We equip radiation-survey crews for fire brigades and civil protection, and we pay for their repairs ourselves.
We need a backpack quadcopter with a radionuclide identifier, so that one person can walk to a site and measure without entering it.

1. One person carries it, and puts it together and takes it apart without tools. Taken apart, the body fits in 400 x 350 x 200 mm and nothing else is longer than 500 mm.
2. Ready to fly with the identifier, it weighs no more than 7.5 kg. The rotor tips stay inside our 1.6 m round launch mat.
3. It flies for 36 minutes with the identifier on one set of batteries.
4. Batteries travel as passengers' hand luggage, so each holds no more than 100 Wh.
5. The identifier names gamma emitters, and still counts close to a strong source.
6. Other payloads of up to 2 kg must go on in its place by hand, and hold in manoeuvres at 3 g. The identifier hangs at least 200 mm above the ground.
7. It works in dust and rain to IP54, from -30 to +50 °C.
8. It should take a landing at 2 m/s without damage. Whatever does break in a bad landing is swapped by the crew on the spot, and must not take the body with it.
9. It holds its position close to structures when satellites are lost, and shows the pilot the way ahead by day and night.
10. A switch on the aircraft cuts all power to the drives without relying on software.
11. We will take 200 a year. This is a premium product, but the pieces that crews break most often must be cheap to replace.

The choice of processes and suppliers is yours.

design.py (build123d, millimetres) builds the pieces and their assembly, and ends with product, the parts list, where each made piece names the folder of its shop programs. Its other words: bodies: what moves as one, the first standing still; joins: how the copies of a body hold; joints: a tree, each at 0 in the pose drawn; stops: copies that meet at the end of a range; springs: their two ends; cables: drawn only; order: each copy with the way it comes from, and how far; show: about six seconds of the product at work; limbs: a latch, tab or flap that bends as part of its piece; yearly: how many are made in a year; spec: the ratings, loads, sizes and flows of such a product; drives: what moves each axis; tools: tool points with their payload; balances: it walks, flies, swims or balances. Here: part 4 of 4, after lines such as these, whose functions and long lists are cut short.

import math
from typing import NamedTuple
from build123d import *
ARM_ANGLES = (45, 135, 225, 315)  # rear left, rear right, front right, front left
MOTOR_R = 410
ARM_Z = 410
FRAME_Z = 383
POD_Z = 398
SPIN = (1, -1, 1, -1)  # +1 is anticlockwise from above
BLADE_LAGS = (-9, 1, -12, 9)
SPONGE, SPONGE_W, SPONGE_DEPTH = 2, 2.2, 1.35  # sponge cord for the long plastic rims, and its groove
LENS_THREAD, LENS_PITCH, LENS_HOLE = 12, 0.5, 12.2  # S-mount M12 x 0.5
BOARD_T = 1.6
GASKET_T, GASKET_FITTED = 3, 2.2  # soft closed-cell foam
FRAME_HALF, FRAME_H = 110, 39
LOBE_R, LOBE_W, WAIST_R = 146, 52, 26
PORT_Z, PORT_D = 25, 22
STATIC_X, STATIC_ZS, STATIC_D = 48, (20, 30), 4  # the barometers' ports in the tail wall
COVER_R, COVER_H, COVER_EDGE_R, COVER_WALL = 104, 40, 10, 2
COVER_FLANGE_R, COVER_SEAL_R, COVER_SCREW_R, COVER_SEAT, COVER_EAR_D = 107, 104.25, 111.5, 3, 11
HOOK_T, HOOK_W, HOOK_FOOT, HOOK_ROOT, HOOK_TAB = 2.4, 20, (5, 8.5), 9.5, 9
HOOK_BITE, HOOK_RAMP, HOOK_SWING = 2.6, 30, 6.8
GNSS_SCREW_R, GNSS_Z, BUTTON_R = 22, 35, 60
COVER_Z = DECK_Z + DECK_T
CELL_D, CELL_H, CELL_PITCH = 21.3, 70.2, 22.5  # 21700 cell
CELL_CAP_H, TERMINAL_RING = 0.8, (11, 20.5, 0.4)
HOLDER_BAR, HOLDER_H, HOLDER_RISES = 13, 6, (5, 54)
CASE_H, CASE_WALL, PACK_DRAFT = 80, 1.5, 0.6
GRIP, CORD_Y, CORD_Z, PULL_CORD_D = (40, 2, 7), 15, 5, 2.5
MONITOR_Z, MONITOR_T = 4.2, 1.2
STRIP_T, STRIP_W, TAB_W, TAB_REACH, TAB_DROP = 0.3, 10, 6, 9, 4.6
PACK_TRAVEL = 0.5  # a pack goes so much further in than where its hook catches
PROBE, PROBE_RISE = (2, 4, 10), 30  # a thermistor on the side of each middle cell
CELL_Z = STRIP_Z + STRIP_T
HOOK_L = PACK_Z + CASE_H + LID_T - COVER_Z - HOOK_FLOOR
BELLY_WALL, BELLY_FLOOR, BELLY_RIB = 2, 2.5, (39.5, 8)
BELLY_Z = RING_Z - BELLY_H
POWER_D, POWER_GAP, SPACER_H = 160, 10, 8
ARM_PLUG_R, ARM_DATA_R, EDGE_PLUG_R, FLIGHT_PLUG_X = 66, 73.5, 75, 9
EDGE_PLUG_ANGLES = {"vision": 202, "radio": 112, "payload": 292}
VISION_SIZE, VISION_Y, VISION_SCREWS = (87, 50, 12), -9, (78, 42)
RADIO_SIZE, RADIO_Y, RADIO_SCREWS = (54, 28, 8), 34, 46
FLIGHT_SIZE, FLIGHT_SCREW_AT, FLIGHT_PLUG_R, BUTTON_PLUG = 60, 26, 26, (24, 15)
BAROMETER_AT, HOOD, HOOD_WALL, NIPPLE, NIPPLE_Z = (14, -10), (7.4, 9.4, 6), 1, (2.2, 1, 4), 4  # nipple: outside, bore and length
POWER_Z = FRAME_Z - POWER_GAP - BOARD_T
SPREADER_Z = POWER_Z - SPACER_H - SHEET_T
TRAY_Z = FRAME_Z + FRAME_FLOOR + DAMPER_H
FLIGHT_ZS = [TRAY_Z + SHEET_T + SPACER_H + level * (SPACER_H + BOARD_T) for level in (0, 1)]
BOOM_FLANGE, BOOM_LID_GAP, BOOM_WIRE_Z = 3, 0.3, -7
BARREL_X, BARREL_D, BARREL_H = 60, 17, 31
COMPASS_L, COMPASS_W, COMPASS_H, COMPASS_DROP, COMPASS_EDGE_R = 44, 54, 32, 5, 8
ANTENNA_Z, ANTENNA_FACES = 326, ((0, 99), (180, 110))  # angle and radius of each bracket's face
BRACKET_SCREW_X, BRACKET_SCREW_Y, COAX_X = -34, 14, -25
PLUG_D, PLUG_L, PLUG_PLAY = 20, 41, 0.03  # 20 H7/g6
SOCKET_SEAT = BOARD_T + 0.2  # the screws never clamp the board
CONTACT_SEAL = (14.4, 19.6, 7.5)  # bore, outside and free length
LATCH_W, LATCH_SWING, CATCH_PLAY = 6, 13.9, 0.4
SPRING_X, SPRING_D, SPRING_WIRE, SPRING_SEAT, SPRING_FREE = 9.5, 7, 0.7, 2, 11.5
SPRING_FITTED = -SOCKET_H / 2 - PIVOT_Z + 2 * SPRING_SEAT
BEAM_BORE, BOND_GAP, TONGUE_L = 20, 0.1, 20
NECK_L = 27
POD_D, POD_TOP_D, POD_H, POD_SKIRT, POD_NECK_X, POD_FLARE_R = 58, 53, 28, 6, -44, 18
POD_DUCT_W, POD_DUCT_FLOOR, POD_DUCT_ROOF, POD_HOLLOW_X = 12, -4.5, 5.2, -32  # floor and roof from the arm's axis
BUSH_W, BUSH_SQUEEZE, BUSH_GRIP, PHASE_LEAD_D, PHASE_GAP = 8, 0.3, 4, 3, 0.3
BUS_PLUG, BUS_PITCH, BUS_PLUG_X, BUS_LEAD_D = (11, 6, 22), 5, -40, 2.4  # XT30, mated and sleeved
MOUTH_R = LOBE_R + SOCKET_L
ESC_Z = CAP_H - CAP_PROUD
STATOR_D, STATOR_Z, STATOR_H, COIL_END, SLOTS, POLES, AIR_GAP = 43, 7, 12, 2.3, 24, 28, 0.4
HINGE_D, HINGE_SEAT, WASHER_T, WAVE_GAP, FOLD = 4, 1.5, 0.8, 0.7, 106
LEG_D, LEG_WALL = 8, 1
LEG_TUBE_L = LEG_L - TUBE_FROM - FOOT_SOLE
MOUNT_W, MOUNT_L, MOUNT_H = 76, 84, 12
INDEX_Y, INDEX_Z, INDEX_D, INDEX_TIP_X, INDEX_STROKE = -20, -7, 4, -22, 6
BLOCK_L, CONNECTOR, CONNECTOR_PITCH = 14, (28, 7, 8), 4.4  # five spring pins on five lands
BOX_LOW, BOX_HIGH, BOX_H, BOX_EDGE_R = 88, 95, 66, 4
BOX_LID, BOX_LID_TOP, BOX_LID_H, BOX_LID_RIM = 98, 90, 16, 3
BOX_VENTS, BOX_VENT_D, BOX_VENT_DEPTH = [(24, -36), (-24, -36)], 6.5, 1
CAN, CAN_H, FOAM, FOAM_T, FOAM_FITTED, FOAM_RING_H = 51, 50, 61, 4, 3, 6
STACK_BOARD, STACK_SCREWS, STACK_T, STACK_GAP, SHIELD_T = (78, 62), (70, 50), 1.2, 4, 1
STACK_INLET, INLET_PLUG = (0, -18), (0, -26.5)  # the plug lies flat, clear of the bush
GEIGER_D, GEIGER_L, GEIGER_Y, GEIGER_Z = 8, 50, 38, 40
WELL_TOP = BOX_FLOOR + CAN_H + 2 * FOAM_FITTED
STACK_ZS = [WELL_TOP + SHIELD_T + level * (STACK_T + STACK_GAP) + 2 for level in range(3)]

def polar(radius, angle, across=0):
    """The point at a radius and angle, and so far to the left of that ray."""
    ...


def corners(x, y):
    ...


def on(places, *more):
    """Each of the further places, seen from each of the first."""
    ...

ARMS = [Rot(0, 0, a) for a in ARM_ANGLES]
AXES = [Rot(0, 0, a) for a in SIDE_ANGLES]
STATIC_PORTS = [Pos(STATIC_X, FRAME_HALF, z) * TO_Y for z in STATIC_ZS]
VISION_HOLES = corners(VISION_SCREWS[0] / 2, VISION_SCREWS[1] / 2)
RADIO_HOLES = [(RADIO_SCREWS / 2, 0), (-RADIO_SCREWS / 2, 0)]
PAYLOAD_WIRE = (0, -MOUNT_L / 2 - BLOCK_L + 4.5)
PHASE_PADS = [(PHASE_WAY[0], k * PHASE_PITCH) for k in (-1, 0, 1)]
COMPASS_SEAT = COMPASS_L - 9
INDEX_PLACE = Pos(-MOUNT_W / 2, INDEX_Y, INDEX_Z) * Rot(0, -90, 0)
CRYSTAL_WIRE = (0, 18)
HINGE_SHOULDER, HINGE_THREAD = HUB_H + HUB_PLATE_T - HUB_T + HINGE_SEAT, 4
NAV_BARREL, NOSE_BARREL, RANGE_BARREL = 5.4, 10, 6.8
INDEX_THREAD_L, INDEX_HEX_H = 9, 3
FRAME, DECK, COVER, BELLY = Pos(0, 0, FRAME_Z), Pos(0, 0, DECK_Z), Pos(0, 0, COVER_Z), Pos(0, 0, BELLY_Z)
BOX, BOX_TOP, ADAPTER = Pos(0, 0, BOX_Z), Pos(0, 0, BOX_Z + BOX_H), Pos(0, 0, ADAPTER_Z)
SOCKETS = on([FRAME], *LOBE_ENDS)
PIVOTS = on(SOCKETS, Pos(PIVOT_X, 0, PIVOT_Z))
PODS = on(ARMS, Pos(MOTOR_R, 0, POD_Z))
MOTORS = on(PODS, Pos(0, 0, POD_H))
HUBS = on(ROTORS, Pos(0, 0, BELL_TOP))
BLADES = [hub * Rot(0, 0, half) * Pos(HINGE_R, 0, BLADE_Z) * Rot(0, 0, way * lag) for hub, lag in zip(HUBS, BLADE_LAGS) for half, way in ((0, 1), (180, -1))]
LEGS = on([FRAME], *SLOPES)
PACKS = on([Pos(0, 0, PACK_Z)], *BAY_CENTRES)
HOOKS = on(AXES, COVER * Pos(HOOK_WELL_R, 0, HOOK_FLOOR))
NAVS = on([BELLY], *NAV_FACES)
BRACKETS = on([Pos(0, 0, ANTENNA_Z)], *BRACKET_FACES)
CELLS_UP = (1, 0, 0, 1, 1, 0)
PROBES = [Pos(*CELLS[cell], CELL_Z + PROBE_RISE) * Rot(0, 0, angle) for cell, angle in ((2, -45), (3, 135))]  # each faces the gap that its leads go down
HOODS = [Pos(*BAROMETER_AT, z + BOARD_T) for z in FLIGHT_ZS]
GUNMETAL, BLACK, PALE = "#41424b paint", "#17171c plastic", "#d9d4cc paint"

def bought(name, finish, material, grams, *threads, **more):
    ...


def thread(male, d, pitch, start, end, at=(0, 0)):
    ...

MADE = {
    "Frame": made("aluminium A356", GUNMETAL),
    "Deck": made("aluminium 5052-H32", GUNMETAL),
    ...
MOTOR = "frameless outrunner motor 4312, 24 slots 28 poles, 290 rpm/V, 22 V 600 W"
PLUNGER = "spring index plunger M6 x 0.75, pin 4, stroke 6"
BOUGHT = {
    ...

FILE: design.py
    "Bearing outer": {"bought": "BEARING 696"},  # with rubber seals on both sides; only the two rings are drawn
    "Bearing inner": {"bought": "BEARING 696"},
    "Preload washer": bought("wave spring washer 14.8 x 11.6 for bearing preload", "stainless steel", "stainless steel", 0.1),
    "Hinge screw": bought(f"shoulder screw {HINGE_D} x {HINGE_SHOULDER:g}, M3, hardened", "stainless steel", "stainless steel", 2.2, thread(True, 3, 0.5, -HINGE_SHOULDER, -HINGE_SHOULDER - HINGE_THREAD)),
    "Stator": bought(MOTOR, "copper", "steel and copper", 80),
    "Magnet ring": bought(MOTOR, "#16161b paint", "steel and neodymium", 52),
    "Cell": bought("lithium-ion cell 21700, 3.6 V 4.5 Ah, 45 A", "#6f7f93 plastic", "steel", 68),
    "Terminal ring": bought("self-adhesive fish paper ring {1} x {0} x {2}".format(*TERMINAL_RING), "#5c8a7a plastic", "paper", 0.1),
    "Blade header": bought("blade battery header 6 way, 30 A, flanged", BLACK, "PBT and gilt copper", 5),
    "Blade receptacle": bought("blade battery receptacle 6 way, 30 A", BLACK, "PBT and gilt copper", 3),
    "Spring pins": bought("spring-pin connector 12 way, six pins of 15 A and six of 2 A, 0.76 um hard gold on nickel", "gold", "gilt brass", 1.8),
    "Contact target": bought("target connector 12 way with flush lands, six of 15 A and six of 2 A, 0.76 um hard gold on nickel", "gold", "gilt brass", 0.4),
    "Payload receptacle": bought("sealed target connector 5 way with solder cups, 5 A a land", BLACK, "LCP and gilt brass", 3),
    "Payload plug": bought("sealed spring-pin connector 5 way with solder cups, 5 A a pin", BLACK, "LCP and gilt brass", 3),
    "Index body": bought(PLUNGER, "stainless steel", "stainless steel", 2.5, thread(True, 6, 0.75, 0, -INDEX_THREAD_L)),
    "Index pin": bought(PLUNGER, "stainless steel", "stainless steel", 5),
    "Damper": bought("hollow silicone damper ball 12 x 13, 30 Shore A, 0.35 N/mm, for 6 mm holes", "black rubber", "silicone", 0.6),
    "Power button": bought("sealed latching push button switch M8, 36 V 0.5 A", "stainless steel", "stainless steel", 4, thread(True, 8, 1, 0, -10)),
    "Vent": bought("membrane pressure vent M12 x 1.5", BLACK, "PA6", 2, thread(True, 12, 1.5, 0, -9)),
    "Satellite receiver": bought("GNSS receiver module with patch antenna, 3.3 V 0.4 W", "#c9b9a0 plastic", "FR4 and ceramic", 24),
    "Compass": bought("three-axis compass module, 3.3 V 0.05 W", "green", "FR4", 1.5),
    "Vision computer": bought("embedded vision computer module 87 x 50 with Ethernet and two CAN ports, 9 to 36 V 10 W", "aluminium", "aluminium and FR4", 85, *[thread(False, 3, 0.5, 0, -6, at) for at in VISION_HOLES]),
    "Radio": bought("data radio module 900 MHz and 2.2 GHz with Ethernet, 9 to 36 V 5 W", "aluminium", "aluminium and FR4", 24, *[thread(False, 3, 0.5, 0, -6, at) for at in RADIO_HOLES]),
    "Antenna": bought("dual-band block antenna 900 MHz and 2.2 GHz", "#c9b9a0 plastic", "plastic and copper", 7),
    "Navigation camera": bought("fisheye camera module, M12 x 0.5 barrel, 3.3 V 0.3 W", BLACK, "plastic and glass", 6, thread(True, LENS_THREAD, LENS_PITCH, 0, NAV_BARREL)),
    "Nose camera": bought("day and thermal camera module, M12 x 0.5 barrel, 5 V 1 W", BLACK, "aluminium and glass", 12, thread(True, LENS_THREAD, LENS_PITCH, 0, NOSE_BARREL)),
    "Rangefinder": bought("laser rangefinder module 50 m, M12 x 0.5 barrel, 3.3 V 0.5 W", BLACK, "plastic and glass", 9, thread(True, LENS_THREAD, LENS_PITCH, 0, RANGE_BARREL)),
    "Heat pad": bought("self-adhesive thermal gap pad 12 x 25 x 4", "#8fa3b5 plastic", "silicone", 2.5),
    "Motor plug": bought("MR30 plug 3 way, 30 A peak, cable half", "#d2b02a plastic", "PA6 and gilt brass", 1.5),
    "Bus plug": bought("XT30 plug pair 2 way, 30 A peak, in line, in a foam sleeve", "#d2b02a plastic", "PA6 and gilt brass", 2),
    "Static port": bought("flanged static port 8 x 4 with a water-repellent membrane and a 2 mm barb", BLACK, "PA6", 0.2),
    "Burst vent": bought("self-adhesive burst membrane 13, opens at 0.3 bar", "#d8d8da plastic", "PTFE film", 0.1),
    "Cell probe": bought("surface thermistor probe, NTC 10k, with leads", BLACK, "epoxy", 0.2),
    "Leg tube": bought(f"pultruded glass fibre tube {LEG_D} x {LEG_WALL}, cut to {LEG_TUBE_L:.0f}", BLACK, "glass fibre", 17),
    "Shield bush": bought("rubber grommet bush 8 x 5 x 1", "black rubber", "nitrile rubber", 0.1),
    "Window": bought("glass window 15 x 1", "#1b2030 plastic", "glass", 0.4),
    "Nose window": bought("multispectral zinc sulphide window 15 x 1, clear from 0.4 to 12 um", "clear", "zinc sulphide", 0.7),
    "Vent patch": bought("self-adhesive membrane vent 6", BLACK, "acrylic membrane on nylon fleece", 0.02),
    "Detector seal": bought(f"silicone sponge cord seal {SPONGE}, spliced", "black rubber", "foam", 0.6),
    "Contact seal": bought("EPDM sponge ring seal {1} x {0} x {2}".format(*CONTACT_SEAL), "black rubber", "foam", 0.4),
    "Spreader pad": bought("self-adhesive thermal gap pad 8 x 34 x 2", "#8fa3b5 plastic", "silicone", 1.2),
    "Crystal": bought("NaI(Tl) scintillator 45 mm cube, canned, with silicon photomultipliers, 29 V", "aluminium", "sodium iodide and aluminium", 400),
    "Geiger tube": bought("Geiger-Mueller tube 8 x 50, 400 V", "stainless steel", "stainless steel", 7),
}
PIECES = {**{name: {"folder": name.lower().replace(" ", "_"), **entry} for name, entry in MADE.items()}, **BOUGHT}

FOUR = range(1, 5)
UP, DOWN = [0, 0, 1], [0, 0, -1]
HANDED = ("Arm socket", "Root plug")


def named(piece, k=1, each=1):
    """The copies of a piece that belong to the k-th of like sets."""
    if piece in HANDED:
        piece, k = piece if SPIN[k - 1] > 0 else f"{piece} CW", (k + 1) // 2
    return [f"{piece}-{(k - 1) * each + n}" for n in range(1, each + 1)]


def kit(k, *pieces):
    """Copies of several pieces of the k-th set; a pair (piece, n) has n in each set."""
    return [copy for piece in pieces for copy in (named(piece, k) if isinstance(piece, str) else named(piece[0], k, piece[1]))]


def blade_copy(n):
    k = (n - 1) // 2
    return f"Blade {'CCW' if SPIN[k] > 0 else 'CW'}-{k // 2 * 2 + (n - 1) % 2 + 1}"


def breather(k):
    """The vent patch of the k-th pack; the first ones are the detector's."""
    return f"Vent patch-{len(BOX_VENTS) + k}"


def point(place, x=0, y=0, z=0):
    return [round(v, 3) for v in (place * Pos(x, y, z)).position]


def way(place, x=0, y=0, z=0):
    return [round(v, 6) for v in (place * Pos(x, y, z)).position - place.position]


bodies = {"airframe": ["Frame-1"], "index pin": ["Index pin-1"]}
bodies["detector"] = kit(1, "Detector case", "Detector lid", "Detector seal", ("Vent patch", 2), "Payload adapter", "Payload plug", ("Insert", 8), ("Foam pad", 2), ("Foam ring", 2), "Crystal", "Geiger tube",
                         "Shield plate", ("Shield bush", 2), "Bias board", "Digitiser board", "Interface board", ("Thin spacer", 4), ("Short spacer", 8), ("Adapter screw", 4), ("Lid screw", 4), ("Lid screw washer", 4), ("Stack screw", 4))
joints, drives, springs, stops, limbs, joins = [], [], [], [], [], []
for k, socket, pivot, motor, pack, hook in zip(FOUR, SOCKETS, PIVOTS, MOTORS, PACKS, HOOKS):
    bodies[f"arm {k}"] = kit(k, "Root plug", "Key pin", "Plug seal", "Contact board", "Contact target", "Arm beam", ("Beam pin", 2), "Motor pod", "Cap dowel", "Lead bush", "Motor plug", "Bus plug",
                             "Speed controller", "Heat pad", "Pod cap", "Cap seal", ("Lamp window", 2), ("Cap screw", 3), ("Cap screw washer", 3), "Motor base", ("Motor screw", 4), "Stator", ("Bearing outer", 2), "Preload washer")
    bodies[f"rotor {k}"] = kit(k, "Motor shaft", "Motor bell", "Magnet ring", ("Bearing inner", 2), "Bearing spacer", "Shaft retainer", "Retainer screw", "Rotor hub", "Hub plate", ("Hub screw", 2),
                               ("Hinge screw", 2), ("Blade washer", 2), ("Wave washer", 2))
    bodies[f"latch {k}"] = named("Arm latch", k)
    bodies[f"battery {k}"] = kit(k, "Pack case", "Pack lid", "Pack gasket", "Monitor board", "Blade receptacle", "Pack pad", "Pack barrier", "Top pad", "Lower holder", "Upper holder",
                                 ("Cell", 6), ("Terminal ring", 6), ("Cell probe", 2), ("Cell strip", 5), ("Cell tab", 2), ("Burst vent", 2)) + [breather(k)]
    joints += [
        {"name": f"latch {k}", "type": "hinge", "on": "airframe", "moves": f"latch {k}", "at": point(pivot), "axis": way(pivot, y=-1), "range": [0, LATCH_SWING]},
        {"name": f"arm plug {k}", "type": "slide", "on": "airframe", "moves": f"arm {k}", "at": point(socket), "axis": way(socket, x=1), "range": [0, PLUG_L],
         "comes_out": True, "after": {f"latch {k}": LATCH_SWING}, "holds_by": kit(k, "Arm latch", "Root plug")},
        {"name": f"rotor {k}", "type": "hinge", "on": f"arm {k}", "moves": f"rotor {k}", "at": point(motor), "axis": UP},
        # the gasket lifts a pack against its hook; off the hook it is drawn out by its cord, and drops back if let go
        {"name": f"battery {k}", "type": "slide", "on": "airframe", "moves": f"battery {k}", "at": point(pack), "axis": UP, "range": [-PACK_TRAVEL, CASE_H],
         "comes_out": True, "after": {f"hook {k}": HOOK_SWING}, "holds_by": "hand"},
    ]
    for n, lag in ((2 * k - 1, BLADE_LAGS[k - 1]), (2 * k, -BLADE_LAGS[k - 1])):
        bodies[f"blade {n}"] = [blade_copy(n), f"Blade bush-{n}"]
        joins.append([f"Blade bush-{n}", blade_copy(n), "glue"])
        joints.append({"name": f"fold {n}", "type": "hinge", "on": f"rotor {k}", "moves": f"blade {n}", "at": point(BLADES[n - 1]), "axis": UP,
                       "range": [-FOLD - lag, FOLD - lag], "holds_by": [f"Wave washer-{n}", blade_copy(n)]})
    # 290 rpm/V is 0.033 N m an ampere: 15 A for good; 28 A at peak, which the rotor takes at 4,300 rpm; the controller allows 4,700
    drives.append({"joint": f"rotor {k}", "by": kit(k, "Stator", "Magnet ring"), "rated": 0.5, "peak": 0.9, "speed": 4700 * 6})
    springs.append({"copy": f"Latch spring-{k}", "from": [f"latch {k}", point(pivot, SPRING_X, 0, -SPRING_SEAT)], "to": ["airframe", point(pivot, SPRING_X, 0, SPRING_FITTED - SPRING_SEAT)]})
    stops += [{"joint": f"latch {k}", "at": 0, "between": kit(k, "Arm latch", "Root plug")}, {"joint": f"latch {k}", "at": LATCH_SWING, "between": kit(k, "Arm latch", "Arm socket")}]
    limbs.append({"name": f"hook {k}", "of": f"Pack hook-{k}", "box": [[-HOOK_FOOT[0], -HOOK_W, HOOK_ROOT], [2 * HOOK_FOOT[0], HOOK_W, HOOK_L + HOOK_TAB + 1]],
                  "at": point(hook, (HOOK_FOOT[0] - HOOK_T) / 2, 0, HOOK_ROOT), "axis": way(hook, y=-1), "range": [0, HOOK_SWING]})
    joins += [[*kit(k, a, b), how] for a, b, how in (
        ("Socket board", "Arm socket", "glue"), ("Spring pins", "Socket board", "solder"), ("Contact seal", "Socket board", "glue"), ("Latch pin", "Arm socket", "press"),
        ("Key pin", "Root plug", "press"), ("Contact board", "Root plug", "glue"), ("Root plug", "Arm beam", "glue"), ("Motor pod", "Arm beam", "glue"),
        ("Stator", "Motor base", "glue"), ("Magnet ring", "Motor bell", "glue"), ("Motor shaft", "Motor bell", "press"),
        ("Leg ring", "Leg socket", "snap"), ("Leg tube", "Leg ferrule", "glue"), ("Foot", "Leg tube", "glue"),
        ("Contact target", "Contact board", "solder"), ("Cap dowel", "Motor pod", "press"), ("Motor plug", "Lead bush", "glue"),
        ("Lead bush", "Motor base", "glue"), ("Heat pad", "Pod cap", "glue"), ("Header gasket", "Blade header", "glue"),
        ("Pack lid", "Pack case", "weld"), ("Pack gasket", "Pack lid", "glue"), ("Blade receptacle", "Monitor board", "solder"), ("Blade receptacle", "Pack case", "glue"),
        ("Pack pad", "Monitor board", "glue"), ("Pack barrier", "Pack pad", "glue"), ("Top pad", "Pack lid", "glue"))]
    joins += [[copy, *named(host, k), how] for piece, n, host, how in (
        ("Socket dowel", 2, "Arm socket", "press"), ("Lamp window", 2, "Pod cap", "glue"), ("Bearing outer", 2, "Motor base", "glue"), ("Bearing inner", 2, "Motor shaft", "press"),
        ("Burst vent", 2, "Pack lid", "glue"), ("Cell tab", 2, "Monitor board", "solder"), ("Cell", 6, "Lower holder", "glue"), ("Cell", 6, "Upper holder", "glue")) for copy in named(piece, k, n)]
    joins += [[pin, host, "press"] for pin, host in zip(named("Beam pin", k, 2), kit(k, "Root plug", "Motor pod"))]
    joins.append([breather(k), f"Pack lid-{k}", "glue"])
    joins += [[f"Damper-{k}", host, "snap"] for host in ("Frame-1", "Flight tray-1")]
    # the screws that turn with the rotor are locked by anaerobic adhesive
    joins += [[copy, f"{host}-{k}", "glue"] for piece, n, host in (("Retainer screw", 1, "Motor shaft"), ("Hub screw", 2, "Motor bell"), ("Hinge screw", 2, "Rotor hub")) for copy in named(piece, k, n)]
    cells = named("Cell", k, 6)
    joins += [[paper, cell, "glue"] for paper, cell in zip(named("Terminal ring", k, 6), cells)]
    joins += [[probe, cell, "glue"] for probe, cell in zip(named("Cell probe", k, 2), cells[2:4])]
    joins += [[strip, cells[c], "weld"] for strip, pair in zip(kit(k, ("Cell strip", 5), ("Cell tab", 2)), ((0, 1), (2, 3), (4, 5), (1, 3), (2, 4), (0,), (5,))) for c in pair]
    joins += [[f"Blade header-{k}", "Power board-1", "solder"], [f"Blind nut-{k}", "Deck-1", "press"], [f"Clinch nut-{k}", "Flight tray-1", "press"], [f"Window-{k}", f"Camera bezel-{k}", "glue"]]
# Arm sockets, side units, liners, antenna brackets, connector block and altimeter lid are bedded on a sealant that stays soft, so that they still come off; holes round leads are potted with it
joins += [[copy, "Frame-1", "glue"] for copy in (*[named("Arm socket", k)[0] for k in FOUR], *named("Side plate", 1, 2), "Altimeter boom-1", "Compass pod-1")]
joins += [["Altimeter lid-1", "Altimeter boom-1", "glue"], *[[copy, "Top cover-1", "glue"] for copy in named("Bay liner", 1, 4)],
          *[[copy, "Belly-1", "glue"] for copy in (*named("Antenna bracket", 1, 2), "Connector block-1")]]
joins += [["Mount key-1", "Payload receiver-1", "press"], ["Payload gasket-1", "Payload receptacle-1", "glue"], *[[copy, "Detector case-1", "glue"] for copy in named("Vent patch", 1, 2)]]

joins += [join for k in (1, 2) for join in ([f"Cover dowel-{k}", "Frame-1", "press"], [f"Static port-{k}", "Frame-1", "glue"], [f"Barometer hood-{k}", f"Flight board-{k}", "glue"])]
# The inserts are melted in with a hot tip, not pressed cold
joins += [["Nose window-1", "Lens bezel-1", "glue"], ["Window-5", "Altimeter barrel-1", "glue"], ["Payload receptacle-1", "Connector block-1", "glue"], ["Payload plug-1", "Payload adapter-1", "glue"],
          ["Shield bush-1", "Shield plate-1", "glue"], ["Shield bush-2", "Detector lid-1", "glue"], ["Geiger tube-1", "Detector case-1", "glue"],
          ["Deck-1", "Frame-1", "glue"], ["Waist ring-1", "Belly-1", "glue"], *[[copy, "Heat spreader-1", "glue"] for copy in named("Spreader pad", 1, 4)],
          *[[copy, "Detector case-1", "glue"] for copy in named("Foam ring", 1, 2)], *[[copy, "Detector case-1", "press"] for copy in named("Insert", 1, 8)],
          *[[f"{piece}-{k}", f"Antenna bracket-{k}", "glue"] for piece in ("Radome", "Antenna") for k in (1, 2)]]
joints += [
    {"name": "index pin", "type": "slide", "on": "airframe", "moves": "index pin", "at": point(BELLY * INDEX_PLACE), "axis": [-1, 0, 0], "range": [0, INDEX_STROKE], "holds_by": ["Index body-1", "Index pin-1"]},
    {"name": "payload", "type": "slide", "on": "airframe", "moves": "detector", "at": point(ADAPTER), "axis": [0, 1, 0], "range": [0, MOUNT_L],
     "comes_out": True, "after": {"index pin": INDEX_STROKE}, "holds_by": ["Index pin-1", "Payload adapter-1"]},
]


# ---------------------------------------------------------------- order of assembly
def put(what, direction=None, travel=30, **more):
    return {"put": [what] if isinstance(what, str) else what, **({"from": direction, "travel": travel} if direction else {}), **more}


def group(name, *steps):
    return {"group": name, "steps": list(steps)}


def sealed(job, k, each, direction, travel):
    return [put(named(piece, k, each), direction, travel) for piece in (f"{job} washer", job)]


def stretched(copy):
    return put(copy, in_place="opened")


def socket_steps(k):
    socket, leg = SOCKETS[k - 1], LEGS[k - 1]
    inward, outward, along = way(socket, x=-1), way(socket, x=1), way(leg, z=-1)
    return [
        group(f"socket board {k}", put(f"Socket board-{k}"), put(f"Spring pins-{k}", outward, 10), put(f"Contact seal-{k}", outward, 10)),
        group(f"socket {k}", put(named("Arm socket", k)), put(named("Socket dowel", k, 2), inward, 10), put(f"@socket board {k}", inward, 12)),
        put(f"@socket {k}", outward, 15), put(named("Socket screw", k, 4), inward, 14),
        put(f"Leg socket-{k}", along, 20), put(named("Leg screw", k, 4), along, 15),
    ]


BUS_PULL = BUS_PLUG[2] / 2 - BUS_PLUG_X


def arm_steps(k):
    inward, outward = way(SOCKETS[k - 1], x=-1), way(SOCKETS[k - 1], x=1)
    outer, inner = named("Bearing outer", k, 2), named("Bearing inner", k, 2)
    return [
        group(f"bell {k}", put(f"Motor bell-{k}"), put(f"Motor shaft-{k}", UP, 35), put(f"Magnet ring-{k}", DOWN, 35)),
        group(f"motor {k}", put(f"Motor base-{k}"), put(f"Lead bush-{k}", DOWN, 10), put(f"Stator-{k}", UP, 20), put(f"Motor plug-{k}", DOWN, 10),
              put([outer[0], inner[0]], DOWN, 10), put(f"Bearing spacer-{k}", UP, 20),
              put(f"Preload washer-{k}", UP, 10), put([outer[1], inner[1]], UP, 10), put(f"@bell {k}", UP, 30), put(f"Shaft retainer-{k}", DOWN, 10), put(f"Retainer screw-{k}", DOWN, 12)),
        group(f"cap {k}", put(f"Pod cap-{k}"), put(named("Lamp window", k, 2), DOWN, 5), stretched(f"Cap seal-{k}"), put(f"Heat pad-{k}", UP, 10)),
        group(f"plug {k}", put(named("Root plug", k)), put(f"Key pin-{k}", UP, 10), stretched(f"Plug seal-{k}")),
        group(f"contacts {k}", put(f"Contact board-{k}"), put(f"Contact target-{k}", inward, 10)),
        *[group(f"bushed blade {n}", put(blade_copy(n)), put(f"Blade bush-{n}", UP, 10)) for n in (2 * k - 1, 2 * k)],
        # the leads are threaded only when the beam is bonded and pinned; the bus plug is mated under the open pod, and pushed back into the neck
        group(f"whole arm {k}", put(f"Motor pod-{k}"), put(f"Cap dowel-{k}", DOWN, 15), put(f"Arm beam-{k}", inward, 25), put(f"@plug {k}", inward, 25), put(named("Beam pin", k, 2), UP, 10),
              put(f"@contacts {k}", inward, 10), put(f"@motor {k}", UP, 20), put(named("Motor screw", k, 4), DOWN, 35), put(f"Bus plug-{k}", path=[[round(v * BUS_PULL, 3) for v in outward], [0, 0, -30]]),
              put(f"Speed controller-{k}", DOWN, 20), put(f"@cap {k}", DOWN, 12), *sealed("Cap screw", k, 3, DOWN, 15),
              put(f"Rotor hub-{k}", UP, 10), put(named("Blade washer", k, 2), UP, 10), *[put(f"@bushed blade {n}", UP, 15) for n in (2 * k - 1, 2 * k)], put(named("Wave washer", k, 2), UP, 10),
              put(f"Hub plate-{k}", UP, 10), put(named("Hinge screw", k, 2), UP, 20), put(named("Hub screw", k, 2), UP, 25)),
        put(f"@whole arm {k}", outward, PLUG_L + 5),
        put(f"Latch spring-{k}", DOWN, 12), put(f"Arm latch-{k}", DOWN, 12), put(f"Latch pin-{k}", way(SOCKETS[k - 1], y=1), 20),
    ]


def leg_steps(k):
    along = way(LEGS[k - 1], z=-1)
    return [group(f"leg {k}", put(f"Leg ferrule-{k}"), stretched(f"Leg ring-{k}"), put(f"Leg tube-{k}", along, 60), put(f"Foot-{k}", along, 25)), put(f"@leg {k}", along, 25)]


def pack_steps(k):
    strips, papers = named("Cell strip", k, 5), named("Terminal ring", k, 6)
    return [
        group(f"cells {k}", put(f"Upper holder-{k}"), put(named("Cell", k, 6), DOWN, 20), put(named("Cell probe", k, 2), DOWN, 45), put(f"Lower holder-{k}", DOWN, 15),
              *[put([paper for paper, up in zip(papers, CELLS_UP) if up == end], side, 5) for end, side in ((1, UP), (0, DOWN))],
              put(strips[:3], UP, 10), put(strips[3:] + named("Cell tab", k, 2), DOWN, 10), *[put(f"{piece}-{k}", DOWN, 10) for piece in ("Pack barrier", "Pack pad", "Monitor board", "Blade receptacle")]),
        group(f"pack {k}", put(f"Pack case-{k}"), put(f"@cells {k}", UP, 85), put(f"Top pad-{k}", UP, 10), put(f"Pack lid-{k}", UP, 10), put([*named("Burst vent", k, 2), breather(k)], UP, 10), put(f"Pack gasket-{k}", DOWN, 85)),
        put(f"@pack {k}", UP, CASE_H + 10),
    ]


def antenna_steps(k):
    outward = way(BRACKETS[k - 1], x=1)
    return [group(f"antenna {k}", put(f"Antenna bracket-{k}"), put(f"Antenna-{k}", outward, 10), put(f"Radome-{k}", outward, 35))]


EAST, NORTH, WEST, SOUTH = (way(axis, x=1) for axis in AXES)
order = [
    put("Frame-1"), put(named("Cover dowel", 1, 2), UP, 10), put(named("Static port", 1, 2), NORTH, 12), put(named("Damper", 1, 4), UP, 45),
    *[step for k in FOUR for step in socket_steps(k)],
    group("power", put("Power board-1"), put(named("Blade header", 1, 4), UP, 10), put(named("Header gasket", 1, 4), UP, 15)),
    group("computer", put("Heat spreader-1"), put(["Vision computer-1", "Radio-1"], DOWN, 10), put(named("Spreader screw", 1, 6), UP, 10), put(named("Spreader pad", 1, 4), UP, 10)),
    put(named("Long spacer", 1, 4), DOWN, 15), put("@power", DOWN, 25), put(named("Spacer", 1, 4), DOWN, 15), put("@computer", DOWN, 30), put(named("Power screw", 1, 4), DOWN, 40),
    group("tray", put("Flight tray-1"), put(named("Clinch nut", 1, 4), DOWN, 5)),
    *[group(f"flight {k}", put(f"Flight board-{k}"), put(f"Barometer hood-{k}", UP, 10)) for k in (1, 2)],
    put("@tray", UP, 35), put(named("Spacer", 2, 4), UP, 30), put("@flight 1", UP, 25), put(named("Spacer", 3, 4), UP, 20), put("@flight 2", UP, 15), put(named("Flight screw", 1, 4), UP, 30),
    group("nose", put("Side plate-1"), put("Nose camera-1", NORTH, 15), put("Lens bezel-1", SOUTH, 15), put("Nose window-1", SOUTH, 5)),
    group("tail", put("Side plate-2"), put("Vent-1", NORTH, 15), put("Vent nut-1", SOUTH, 12)),
    group("altimeter", put("Altimeter boom-1"), put("Rangefinder-1", UP, 20), put("Altimeter barrel-1", DOWN, 10), put("Window-5", DOWN, 5), put("Altimeter lid-1", UP, 15), put(named("Boom screw", 1, 4), UP, 15)),
    group("compass", put("Compass pod-1"), put("Compass-1", WEST, 40), put(named("Module screw", 3, 2), WEST, 45)),
    *[step for k, (unit, side) in enumerate((("compass", EAST), ("tail", NORTH), ("altimeter", WEST), ("nose", SOUTH)), 1) for step in (put("@" + unit, side, 20), put(named("Port screw", k, 4), side, 12))],
    *antenna_steps(1), *antenna_steps(2),
    group("mount", put("Payload receiver-1"), put("Mount key-1", UP, 8), put(["Index body-1", "Index pin-1"], WEST, 20), put("Payload receptacle-1", SOUTH, 10), put("Payload gasket-1", DOWN, 12),
          put("Connector block-1", SOUTH, 12), put(named("Block screw", 1, 2), SOUTH, 20)),
    group("belly", put("Belly-1"),
          *[step for k, nav in zip(FOUR, NAVS) for step in (put(f"Navigation camera-{k}", way(nav, z=-1), 35), put(f"Camera bezel-{k}", way(nav, z=1), 8), put(f"Window-{k}", way(nav, z=1), 5))],
          put("@antenna 1", DOWN, 25), put("@antenna 2", DOWN, 25), put(named("Bracket screw", 1, 4), UP, 40),
          put("@mount", DOWN, 15), put(named("Mount washer", 1, 4), UP, 30), put(named("Mount screw", 1, 4), UP, 40), put("Waist ring-1", UP, 10), put("Ring seal-1", UP, 5)),
    put("@belly", DOWN, 45), *sealed("Belly screw", 1, 8, DOWN, 55),
    group("deck", put("Deck-1"), put(named("Blind nut", 1, 4), DOWN, 5)),
    put("@deck", UP, 10), put(named("Deck screw", 1, 8), UP, 10),
    group("cover", put("Top cover-1"), put("Satellite receiver-1", DOWN, 50), put(named("Module screw", 1, 4), DOWN, 45), put("Power button-1", UP, 20), put("Button nut-1", DOWN, 45),
          put(named("Pack hook", 1, 4), UP, 45), *sealed("Hook screw", 1, 4, DOWN, 20), put(named("Bay liner", 1, 4), DOWN, 45), *sealed("Liner screw", 1, 8, UP, 15), put("Cover seal-1", DOWN, 45)),
    put("@cover", UP, 45), put(named("Cover screw", 1, 4), UP, 15),
    *[step for k in FOUR for step in leg_steps(k)],
    *[step for k in FOUR for step in arm_steps(k)],
    *[step for k in FOUR for step in pack_steps(k)],
    group("detector lid", put("Payload adapter-1"), put("Payload plug-1", UP, 12), put("Detector lid-1", DOWN, 10), put(named("Adapter screw", 1, 4), DOWN, 25), put("Shield bush-2", UP, 15)),
    group("whole detector", put("Detector case-1"), put(named("Vent patch", 1, 2), DOWN, 5), put(named("Insert", 1, 8), UP, 15), put("Geiger tube-1", UP, 35), put("Foam pad-1", UP, 70), put("Foam ring-1", UP, 60), put("Foam ring-2", UP, 30),
          put("Crystal-1", UP, 65), put("Foam pad-2", UP, 15), put("Shield plate-1", UP, 12), put("Shield bush-1", UP, 12), put(named("Thin spacer", 1, 4), UP, 12), put("Bias board-1", UP, 12),
          put(named("Short spacer", 1, 4), UP, 10), put("Digitiser board-1", UP, 10), put(named("Short spacer", 2, 4), UP, 10), put("Interface board-1", UP, 10), put(named("Stack screw", 1, 4), UP, 25),
          put("Detector seal-1", UP, 15), put("@detector lid", UP, 15), *sealed("Lid screw", 1, 4, UP, 30)),
    put("@whole detector", NORTH, MOUNT_L + 10, aside={"Index pin-1": [-INDEX_STROKE, 0, 0]}),
]

# ---------------------------------------------------------------- wiring
# Bus: 21.6 V from four 6S packs, 30 A each through blade contacts, a 40 A fuse and a two-way MOSFET switch on the power board; 27 A in hover, 100 A at peak.
# The switches start softly, and pass braking current back to the packs; a pack that delivers nothing keeps its own charge switch open.
# Each pack has a 40 A fuse of its own behind its top cell, and its monitor reads two thermistors on the middle cells.
# Each motor: 28 A peak from its speed controller over a keyed three-way plug that stands between them; the controller has the bus over a 30 A fuse, three spring pins a pole, a 1.5 mm2 pair and an XT30 plug in the pod's neck.
# 5 V: each flight board has its own converter on the power board, with a 1 A fuse before it and a 2 A fuse after it, on two contacts a pole.
# 3.3 V: the upper board feeds satellite receiver, compass and rangefinder, each from its own regulator, which gives 0.6 A and folds back to 50 mA on a short.
# Bus, fused: 2 A to the vision computer (which feeds the five cameras), 2 A to the radio (two coax leads to the antennas), 5 A over six contacts a pole to the payload's lands, which are dead until it is seated.
# Data: one CAN pair from the flight boards to the four controllers alone, each of which reads its socket's number from a resistor; a second to packs, computer and radio;
# a third from the payload to the vision computer; Ethernet from the vision computer to the radio for the video.
# Detector: 5 V from its interface board to the digitiser and the bias board, which gives 26 to 31 V, as the processor trims it, to the crystal and 400 V to the Geiger tube.
# Stop: the latching button holds the four pack switches on by wire, with no processor between; released, it cuts the drives and everything else.
# The radio's guarded stop reaches the flight boards over CAN, and every controller cuts its bridge when their commands stop.
# Air: a silicone tube leads from each barometer's hood to its own static port.
# A lead of several thin cores is drawn as one grey cable
RED, BLACK_WIRE, GREY, YELLOW = "#b3261e plastic", "black rubber", "#8b8e94 plastic", "#d2b02a plastic"
ESC_PADS = {"plus": (-16.5, 7.8), "minus": (-16.5, 2.8), "data": (-8.5, -17.5)}  # the soldered tails of the XT30 plug, and a JST SH plug
BACK_PADS = {"plus": (0, 4.7), "minus": (0, -4.7), "data": (4, -4.1)}  # on socket and contact boards, as (z, y)
COIL_R, COIL_TURNS = 7, 3  # the arm's leads lie coiled in the beam, so that the controller and the bus plug come 70 mm out
FLIGHT_PLUGS = {"bus": 270, "satellite": 90, "compass": 0, "range": 180}
STACK_PLUG_X, STACK_PLUG_Y, CRYSTAL_PLUG, GEIGER_PAD = 35, 10, (0, 9), (20, 27)
BALANCE_PADS = [(0.6, y) for y in (-12.7, -11.1, -9.5, 10.3, 11.9)]  # from the first cell's top to the fifth's
PROBE_PADS = [[(2.2, y + side * 0.8) for side in (1, -1)] for y in (-CELL_PITCH / 2, CELL_PITCH / 2)]
WORLD = Location()


def cable(d, finish, body, place, *points):
    spots_ = [Vector(point(place, *p)) for p in points]
    legs = [(b - a).normalized() for a, b in zip(spots_, spots_[1:])]
    ways = [legs[0], *[(a + b).normalized() for a, b in zip(legs, legs[1:])], legs[-1]]
    return {"d": d, "finish": finish, "through": [[body, [round(v, 2) for v in p], [round(v, 4) for v in w]] for p, w in zip(spots_, ways)]}


def ray(radius, angle, z, across=0):
    return (*polar(radius, angle, across), z)


def slack(x, y, radius, start, quarters, z_from, z_to):
    """A service loop, so that a cover comes off far enough to be unplugged; negative quarters run clockwise."""
    steps = abs(quarters)
    turns = [polar(radius, start + 90 * n * quarters / steps) for n in range(steps + 1)]
    return [(x + u, y + v, z_from + (z_to - z_from) * n / steps) for n, (u, v) in enumerate(turns)]


def rising(foot, heading, radius, straight=0):
    """A lead that leaves a board upright, and bends over through a quarter circle toward a heading."""
    x, y, z = foot
    arc = [(polar(radius * (1 - math.cos(a)), heading), straight + radius * math.sin(a)) for a in (math.radians(30 * n) for n in range(0 if straight else 1, 4))]
    return [foot, *[(x + u, y + v, z + w) for (u, v), w in arc]]


POWER_TOP, ESC_TOP, NOSE_R = POWER_Z + BOARD_T, ESC_Z + BOARD_T, MOUTH_R - PLUG_L + BOARD_T
NECK_R, POD_AXIS = MOTOR_R + POD_NECK_X, ARM_Z - POD_Z
COIL_FROM, COIL_TO = MOUTH_R + NECK_L + TONGUE_L + 10, NECK_R - TONGUE_L - 12


def bus_ways(side, lead, heading):
    """The lead's end at the bus plug, and the tail from that along the duct and down to the controller."""
    y = side * BUS_PITCH / 2
    end, tail = ([(x, y, POD_AXIS) for x in (face - 2, face + 2)] for face in (BUS_PLUG_X - BUS_PLUG[2], BUS_PLUG_X))
    return [end, [*tail, (POD_HOLLOW_X + 1, y, POD_AXIS + 1), *rising((*ESC_PADS[lead], ESC_TOP), heading, 7.5)[::-1]]]


# diameter, colour, place in the plug's collar, angle round the beam's axis, plug on the power board, and ways through the pod
ARM_LEADS = {
    "plus": (BUS_LEAD_D, RED, (2.5, -1), 0, (ARM_PLUG_R, 2.5), bus_ways(1, "plus", 208)),
    "minus": (BUS_LEAD_D, BLACK_WIRE, (-2.5, -1), 180, (ARM_PLUG_R, -2.5), bus_ways(-1, "minus", 205)),
    "data": (1.6, GREY, (0, 1.8), 270, (ARM_DATA_R, 0), [[(-64, 0, 7), (-50, 0, 7), (-40, 0, 7.5), (-32, -2, 9), (-26, -4, 11.5), (-21, -7.5, 15), *rising((*ESC_PADS["data"], ESC_TOP), 140, 5.5, 5)[::-1]]]),
}
cables = []
for k, arm, pod in zip(FOUR, ARMS, PODS):
    for lead, (d, finish, (y, z), angle, plug, (in_pod, *tails)) in ARM_LEADS.items():
        (pad_z, pad_y), (side_y, side_z) = BACK_PADS[lead], polar(4, angle)
        coil = [(COIL_FROM + (COIL_TO - COIL_FROM) * n / 30, *polar(COIL_R, angle + 180 * COIL_TURNS * (1 - math.cos(math.pi * n / 30)))) for n in range(31)]
        in_arm = [(NOSE_R, pad_y, pad_z), (NOSE_R + 7, pad_y, pad_z), (NOSE_R + 21, y, z), (MOUTH_R + 4, y, z), (MOUTH_R + NECK_L, side_y, side_z), (COIL_FROM - 10, side_y, side_z), *coil]
        cables += [
            cable(d, finish, "airframe", arm, (*plug, POWER_TOP), (*plug, FRAME_Z + 8), (plug[0] + 20, plug[1], ARM_Z + pad_z - 6), (COVER_SCREW_R, pad_y, ARM_Z + pad_z - 3), (130, pad_y, ARM_Z + pad_z),
                  (LOBE_R + SOCKET_SEAT - BOARD_T, pad_y, ARM_Z + pad_z)),
            cable(d, finish, f"arm {k}", arm, *[(u, v, ARM_Z + w) for u, v, w in in_arm], *[(MOTOR_R + u, v, POD_Z + w) for u, v, w in in_pod]),
            *[cable(d, finish, f"arm {k}", pod, *tail) for tail in tails],
        ]
    cables += [cable(PHASE_LEAD_D, YELLOW, f"arm {k}", pod, (*pad, POD_H + STATOR_Z - COIL_END), (*pad, ESC_TOP)) for pad in PHASE_PADS]

for k, pack in zip(FOUR, PACKS):
    board_top, cell_top, strip_edge = MONITOR_Z + MONITOR_T, CELL_Z + CELL_H, (CELL_PITCH - STRIP_W) / 2
    for tap, (x, y) in enumerate(BALANCE_PADS):
        if tap % 2:
            side = -math.copysign(1, y)
            onward = [(x + side, y, CELL_Z + 2.5), (4 * side, -side * CELL_PITCH / 2, CELL_Z + 2.5), (side * strip_edge, -side * CELL_PITCH / 2, CELL_Z)]
        else:
            row = (tap - 2) / 2 * CELL_PITCH
            onward = [(0, y, cell_top - 9), (0, row + math.copysign(STRIP_W / 2 + 0.5, y - row), cell_top)]
        cables.append(cable(0.8, GREY, f"battery {k}", pack, (x, y, board_top), (x, y, CELL_Z), *onward))
    for probe, pads in zip(PROBES, PROBE_PADS):
        for side, pad in zip((1, -1), pads):
            x, y, z = point(probe, CELL_D / 2 + PROBE[0] / 2, side * 0.6)
            cables.append(cable(0.6, BLACK_WIRE, f"battery {k}", pack, (*pad, board_top), (*pad, CELL_Z + HOLDER_RISES[0] + HOLDER_H), (x, y, z - 5), (x, y, z)))
    # the pull cord, knotted behind the fin
    cord = [(4, CORD_Y), (-6, CORD_Y), (-16, CORD_Y - 4), (-21, 0)]
    cables.append(cable(PULL_CORD_D, BLACK_WIRE, f"battery {k}", pack, *[(x, y, CASE_H + CORD_Z) for x, y in cord + [(x, -y) for x, y in cord[-2::-1]]]))

VISION_Z, RADIO_Z = SPREADER_Z - VISION_SIZE[2] / 2, SPREADER_Z - RADIO_SIZE[2] / 2
VISION_X, VISION_FRONT, VISION_BACK = VISION_SIZE[0] / 2, VISION_Y - VISION_SIZE[1] / 2, VISION_Y + VISION_SIZE[1] / 2


def over_edge(job, *onward):
    """From a plug at the power board's edge, round that edge and down into the belly."""
    a = EDGE_PLUG_ANGLES[job]
    return [ray(EDGE_PLUG_R, a, POWER_TOP + 2), ray(POWER_D / 2 + 2, a, POWER_TOP + 2), ray(POWER_D / 2 + 7, a, POWER_Z - 3), ray(POWER_D / 2 + 1, a, POWER_Z - 11), *onward]


def round_bay(side, hand, z):
    """From a side's port, round the bay behind it, to the middle of the body."""
    return [ray(FRAME_HALF + 3, side, z), ray(FRAME_HALF - 6, side, z, 2 * hand), ray(FRAME_HALF - 12, side, z, 14 * hand), ray(FRAME_HALF - 14, side, z, 34 * hand), ray(80, side, z + 3, 50 * hand),
            ray(62, side + 45 * hand, z + 6, -3 * hand), ray(48, side + 45 * hand, z + 12, -3 * hand)]


def cores(points, x=0, y=0):
    """Plus and minus on either side of the data pair."""
    return [([(px + side * x, py + side * y, pz) for px, py, pz in points], 1.4, finish) for side, finish in ((1, RED), (0, GREY), (-1, BLACK_WIRE))]


for points, d, finish in (
    *cores(over_edge("vision", (-58, -20, VISION_Z), (-VISION_X, -16, VISION_Z)), y=1.7),
    *cores(over_edge("radio", (-16, 62, RADIO_Z), (-12, RADIO_Y + RADIO_SIZE[1] / 2, RADIO_Z)), x=1.7),
    *cores(over_edge("payload", *slack(12, -62, 11, 270, -4, 358, 350), (*PAYLOAD_WIRE, BELLY_Z + 7), (*PAYLOAD_WIRE, BELLY_Z - 1), (0, -MOUNT_L / 2 - CONNECTOR[1], BELLY_Z - 7)), x=1.7),
    ([(22, VISION_BACK, RADIO_Z - 6.5), (22, RADIO_Y + 16, RADIO_Z - 6.5), (18, RADIO_Y + 26, RADIO_Z - 5), (9, RADIO_Y + 26, RADIO_Z - 1.5), (5, RADIO_Y + 19, RADIO_Z), (5, RADIO_Y + RADIO_SIZE[1] / 2, RADIO_Z)], 2.5, GREY),
    ([ray(BUTTON_R, 45, COVER_Z + COVER_H - 14), ray(BUTTON_R - 3, 45, 444), ray(45, 45, 443), *slack(*polar(31, 45), 7, 90, 10, 442, 429), (BUTTON_PLUG[0] + 1, BUTTON_PLUG[1], 426), (*BUTTON_PLUG, FLIGHT_ZS[1] + BOARD_T + 2)], 1.2, GREY),
    ([(-FLIGHT_PLUG_X, 0, POWER_TOP), (-FLIGHT_PLUG_X, 0, FRAME_Z + 5), (-FLIGHT_PLUG_X, -18, TRAY_Z - 4), (-4, -33, TRAY_Z - 2), (0, -36, FLIGHT_ZS[0] - 1), (0, -31, FLIGHT_ZS[0] + 3.6), (0, -FLIGHT_PLUG_R, FLIGHT_ZS[0] + 3.6)], 1.5, GREY),
    ([(FLIGHT_PLUG_X, 0, POWER_TOP), (FLIGHT_PLUG_X, 0, FRAME_Z + 5), (FLIGHT_PLUG_X, -18, TRAY_Z - 4), (9, -33, TRAY_Z - 2), (6, -36.5, FLIGHT_ZS[1] - 3), (1, -32, FLIGHT_ZS[1] + 3.6), (0, -FLIGHT_PLUG_R, FLIGHT_ZS[1] + 3.6)], 1.5, GREY),
    ([(0, 0, COVER_Z + GNSS_Z - BOARD_T - 3), *slack(0, 0, 16, 0, 8, 445, 433), (10, 16, 431), (0, 27, 428), (0, 34, FLIGHT_ZS[1] + 7), (0, 31, FLIGHT_ZS[1] + 3.6), (0, FLIGHT_PLUG_R, FLIGHT_ZS[1] + 3.6)], 1.2, GREY),
    ([(FRAME_HALF + COMPASS_SEAT - BOARD_T - 2, 0, 408 - COMPASS_DROP), *round_bay(0, -1, 408), (35, -17, FLIGHT_ZS[1] + 7), (35, -4, FLIGHT_ZS[1] + 3.6), (FLIGHT_PLUG_R, 0, FLIGHT_ZS[1] + 3.6)], 1.2, GREY),
    ([(-FRAME_HALF - BARREL_X + 12, 0, 403), (-FRAME_HALF - 12, 0, FRAME_Z + PORT_Z + BOOM_WIRE_Z), *round_bay(180, -1, FRAME_Z + PORT_Z + BOOM_WIRE_Z), (-35, 17, FLIGHT_ZS[1] + 5), (-35, 4, FLIGHT_ZS[1] + 3.6), (-FLIGHT_PLUG_R, 0, FLIGHT_ZS[1] + 3.6)], 1.2, GREY),
    ([(0, 11 - FRAME_HALF, 408), (-3, -95.5, 408), (-14, -95, 407), (-36, -95, 404), ray(88, 225, 394, 8), ray(87, 225, FRAME_Z - 2, 8), ray(86, 225, POWER_Z - 6, 12), (-26, -52, VISION_Z), (-22, VISION_FRONT, VISION_Z)], 1.2, GREY),
    *[([point(nav, z=-BELLY_WALL - 11), point(nav, z=-BELLY_WALL - 15), ray(78, a, VISION_Z + 4), *[(sx * u, sy * v, z) for u, v, z in slack(57, 43, 8, 180, 4, 357, 350)], (sx * 52, y + sy * 4, VISION_Z - 2), (sx * VISION_X, y, VISION_Z)], 1.2, GREY)
      for nav, a, (sx, sy), y in zip(NAVS, ARM_ANGLES, corners(1, 1), (VISION_BACK - 6, VISION_BACK - 6, VISION_FRONT + 6, VISION_FRONT + 6))],
    *[([(side * RADIO_SIZE[0] / 2, RADIO_Y - 8, RADIO_Z), (side * 46, RADIO_Y - 10, RADIO_Z), *[(side * u, v, z) for u, v, z in slack(66, 20, 9, 90, -5, 359, 350)], (side * (r + COAX_X), 3, BELLY_Z + 9), (side * (r + COAX_X), 0, BELLY_Z + 3), (side * (r + COAX_X + 1), 0, BELLY_Z - 2),
        (side * (r + COAX_X + 8), 0, ANTENNA_Z + 6.5), (side * r, 0, ANTENNA_Z + 6.5), (side * (r + 7), 0, ANTENNA_Z + 8), (side * (r + 11), 0, ANTENNA_Z + 13)], 1.2, BLACK_WIRE) for side, (a, r) in zip((1, -1), ANTENNA_FACES)],
):
    cables.append(cable(d, finish, "airframe", WORLD, *points))
# the barometers' tubes hang slack, and leave the flight boards free on their dampers
for hood, port in zip(HOODS, on([FRAME], *STATIC_PORTS)):
    (x, y, z), end = point(hood, 0, HOOD[1] / 2 + NIPPLE[2], NIPPLE_Z), point(port, z=-STATIC_D - NIPPLE[2])
    cables.append(cable(3, "#e8e4dc plastic", "airframe", WORLD, (x, y, z), (x, 20, z), (x + 3.5, 30, z), (26, 34.5, z), (36, 38.5, z), (44, 50, z), (STATIC_X - 1, 70, (z + end[2]) / 2 - 3), (STATIC_X, 90, end[2]), end))
# the pull cord under the left antenna
cables.append(cable(1, BLACK_WIRE, "airframe", BRACKETS[0], (1, 20, 0), (2, 20, -14), (17, 20, -25), (32, 20, -16), (32, 20, 0)))

STACK_TOPS = [z + STACK_T + 2 for z in STACK_ZS]
for points, d, finish in (
    *cores([(0, GASKET_FITTED + CONNECTOR[1] - MOUNT_L / 2, BOX_H + BOX_LID_H + 8), *[(0, y, BOX_H + BOX_LID_H + z) for y, z in ((-22, 10.5), (6, 10.5), (12, 10.5), (15.2, 9.2), (16.5, 6), (15.2, 2.8), (12, 1.5), (6, 1.8), (-12, 5), (-16.3, 4), (STACK_INLET[1], 0))],
            *[(0, STACK_INLET[1] - y, STACK_TOPS[2] + z) for y, z in ((0, 4.3), (1.3, 1.3), (4.3, 0))], (*INLET_PLUG, STACK_TOPS[2])], x=1.7),
    *[([(side * x, y, z) for x, y, z in ((STACK_PLUG_X, -STACK_PLUG_Y, high), (39, -STACK_PLUG_Y, high), (41, -4, high - 1), (41, 4, low + 1), (39, STACK_PLUG_Y, low), (STACK_PLUG_X, STACK_PLUG_Y, low))], 1, GREY)
      for side, low, high in ((1, *STACK_TOPS[1:]), (-1, *STACK_TOPS[:2]))],
    ([(*CRYSTAL_WIRE, WELL_TOP - FOAM_FITTED), (*CRYSTAL_WIRE, STACK_TOPS[0] - 3), (0, CRYSTAL_WIRE[1] - 3, STACK_TOPS[0]), (*CRYSTAL_PLUG, STACK_TOPS[0])], 1, YELLOW),
    *[([(side * GEIGER_L / 2, GEIGER_Y, GEIGER_Z), (side * (GEIGER_L / 2 + 4), GEIGER_Y, GEIGER_Z + 4), (side * GEIGER_L / 2, GEIGER_Y - 1, WELL_TOP - 4), (side * GEIGER_PAD[0], 35, STACK_TOPS[0] - 1), (side * GEIGER_PAD[0], 30, STACK_TOPS[0] + 1),
        (side * GEIGER_PAD[0], GEIGER_PAD[1], STACK_TOPS[0] - 2)], 1, finish)
      for side, finish in ((1, RED), (-1, BLACK_WIRE))],
):
    cables.append(cable(d, finish, "detector", BOX, *points))


TURNS = [{f"rotor {k}": hand * turns * 360 for k, hand in zip(FOUR, SPIN)} for turns in (1, 7, 8)]
product = {
    "name": "Backpack quadcopter with radionuclide identifier",
    "yearly": 200,
    "pieces": PIECES,
    "bodies": bodies,
    "joins": joins,
    "joints": joints,
    "stops": stops,
    "springs": springs,
    "limbs": limbs,
    "drives": drives,
    "tools": [{"on": "Payload receiver-1", "at": point(BELLY, z=-MOUNT_H), "payload_kg": 2}],
    "balances": True,
    "cables": cables,
    "order": order,
    "show": [
        {"move": {**TURNS[0], **{f"fold {2 * k - half}": lag * (1 - 2 * half) for k, lag in zip(FOUR, BLADE_LAGS) for half in (0, 1)}}, "seconds": 1.5},
        {"move": TURNS[1], "seconds": 3.5, "steady": True},
        {"move": TURNS[2], "seconds": 1},
    ],
    # mass, power and hours are what the design aims at, with about 5 kg of aircraft and 0.9 kg of detector; the pieces as drawn come to about 6.7 kg, and miss the hours
    # the loads are a rotor's full thrust, and the payload at 3 g
    "spec": {"grams": 5900, "volts": 21.6, "watts": 600, "ip": 54, "run_hours": 0.6,
             "loads": [{"on": "Rotor hub-1", "newtons": 38, "way": UP, "at": point(HUBS[0])}, {"on": "Payload adapter-1", "newtons": 60, "way": DOWN, "at": point(ADAPTER)}]},
}
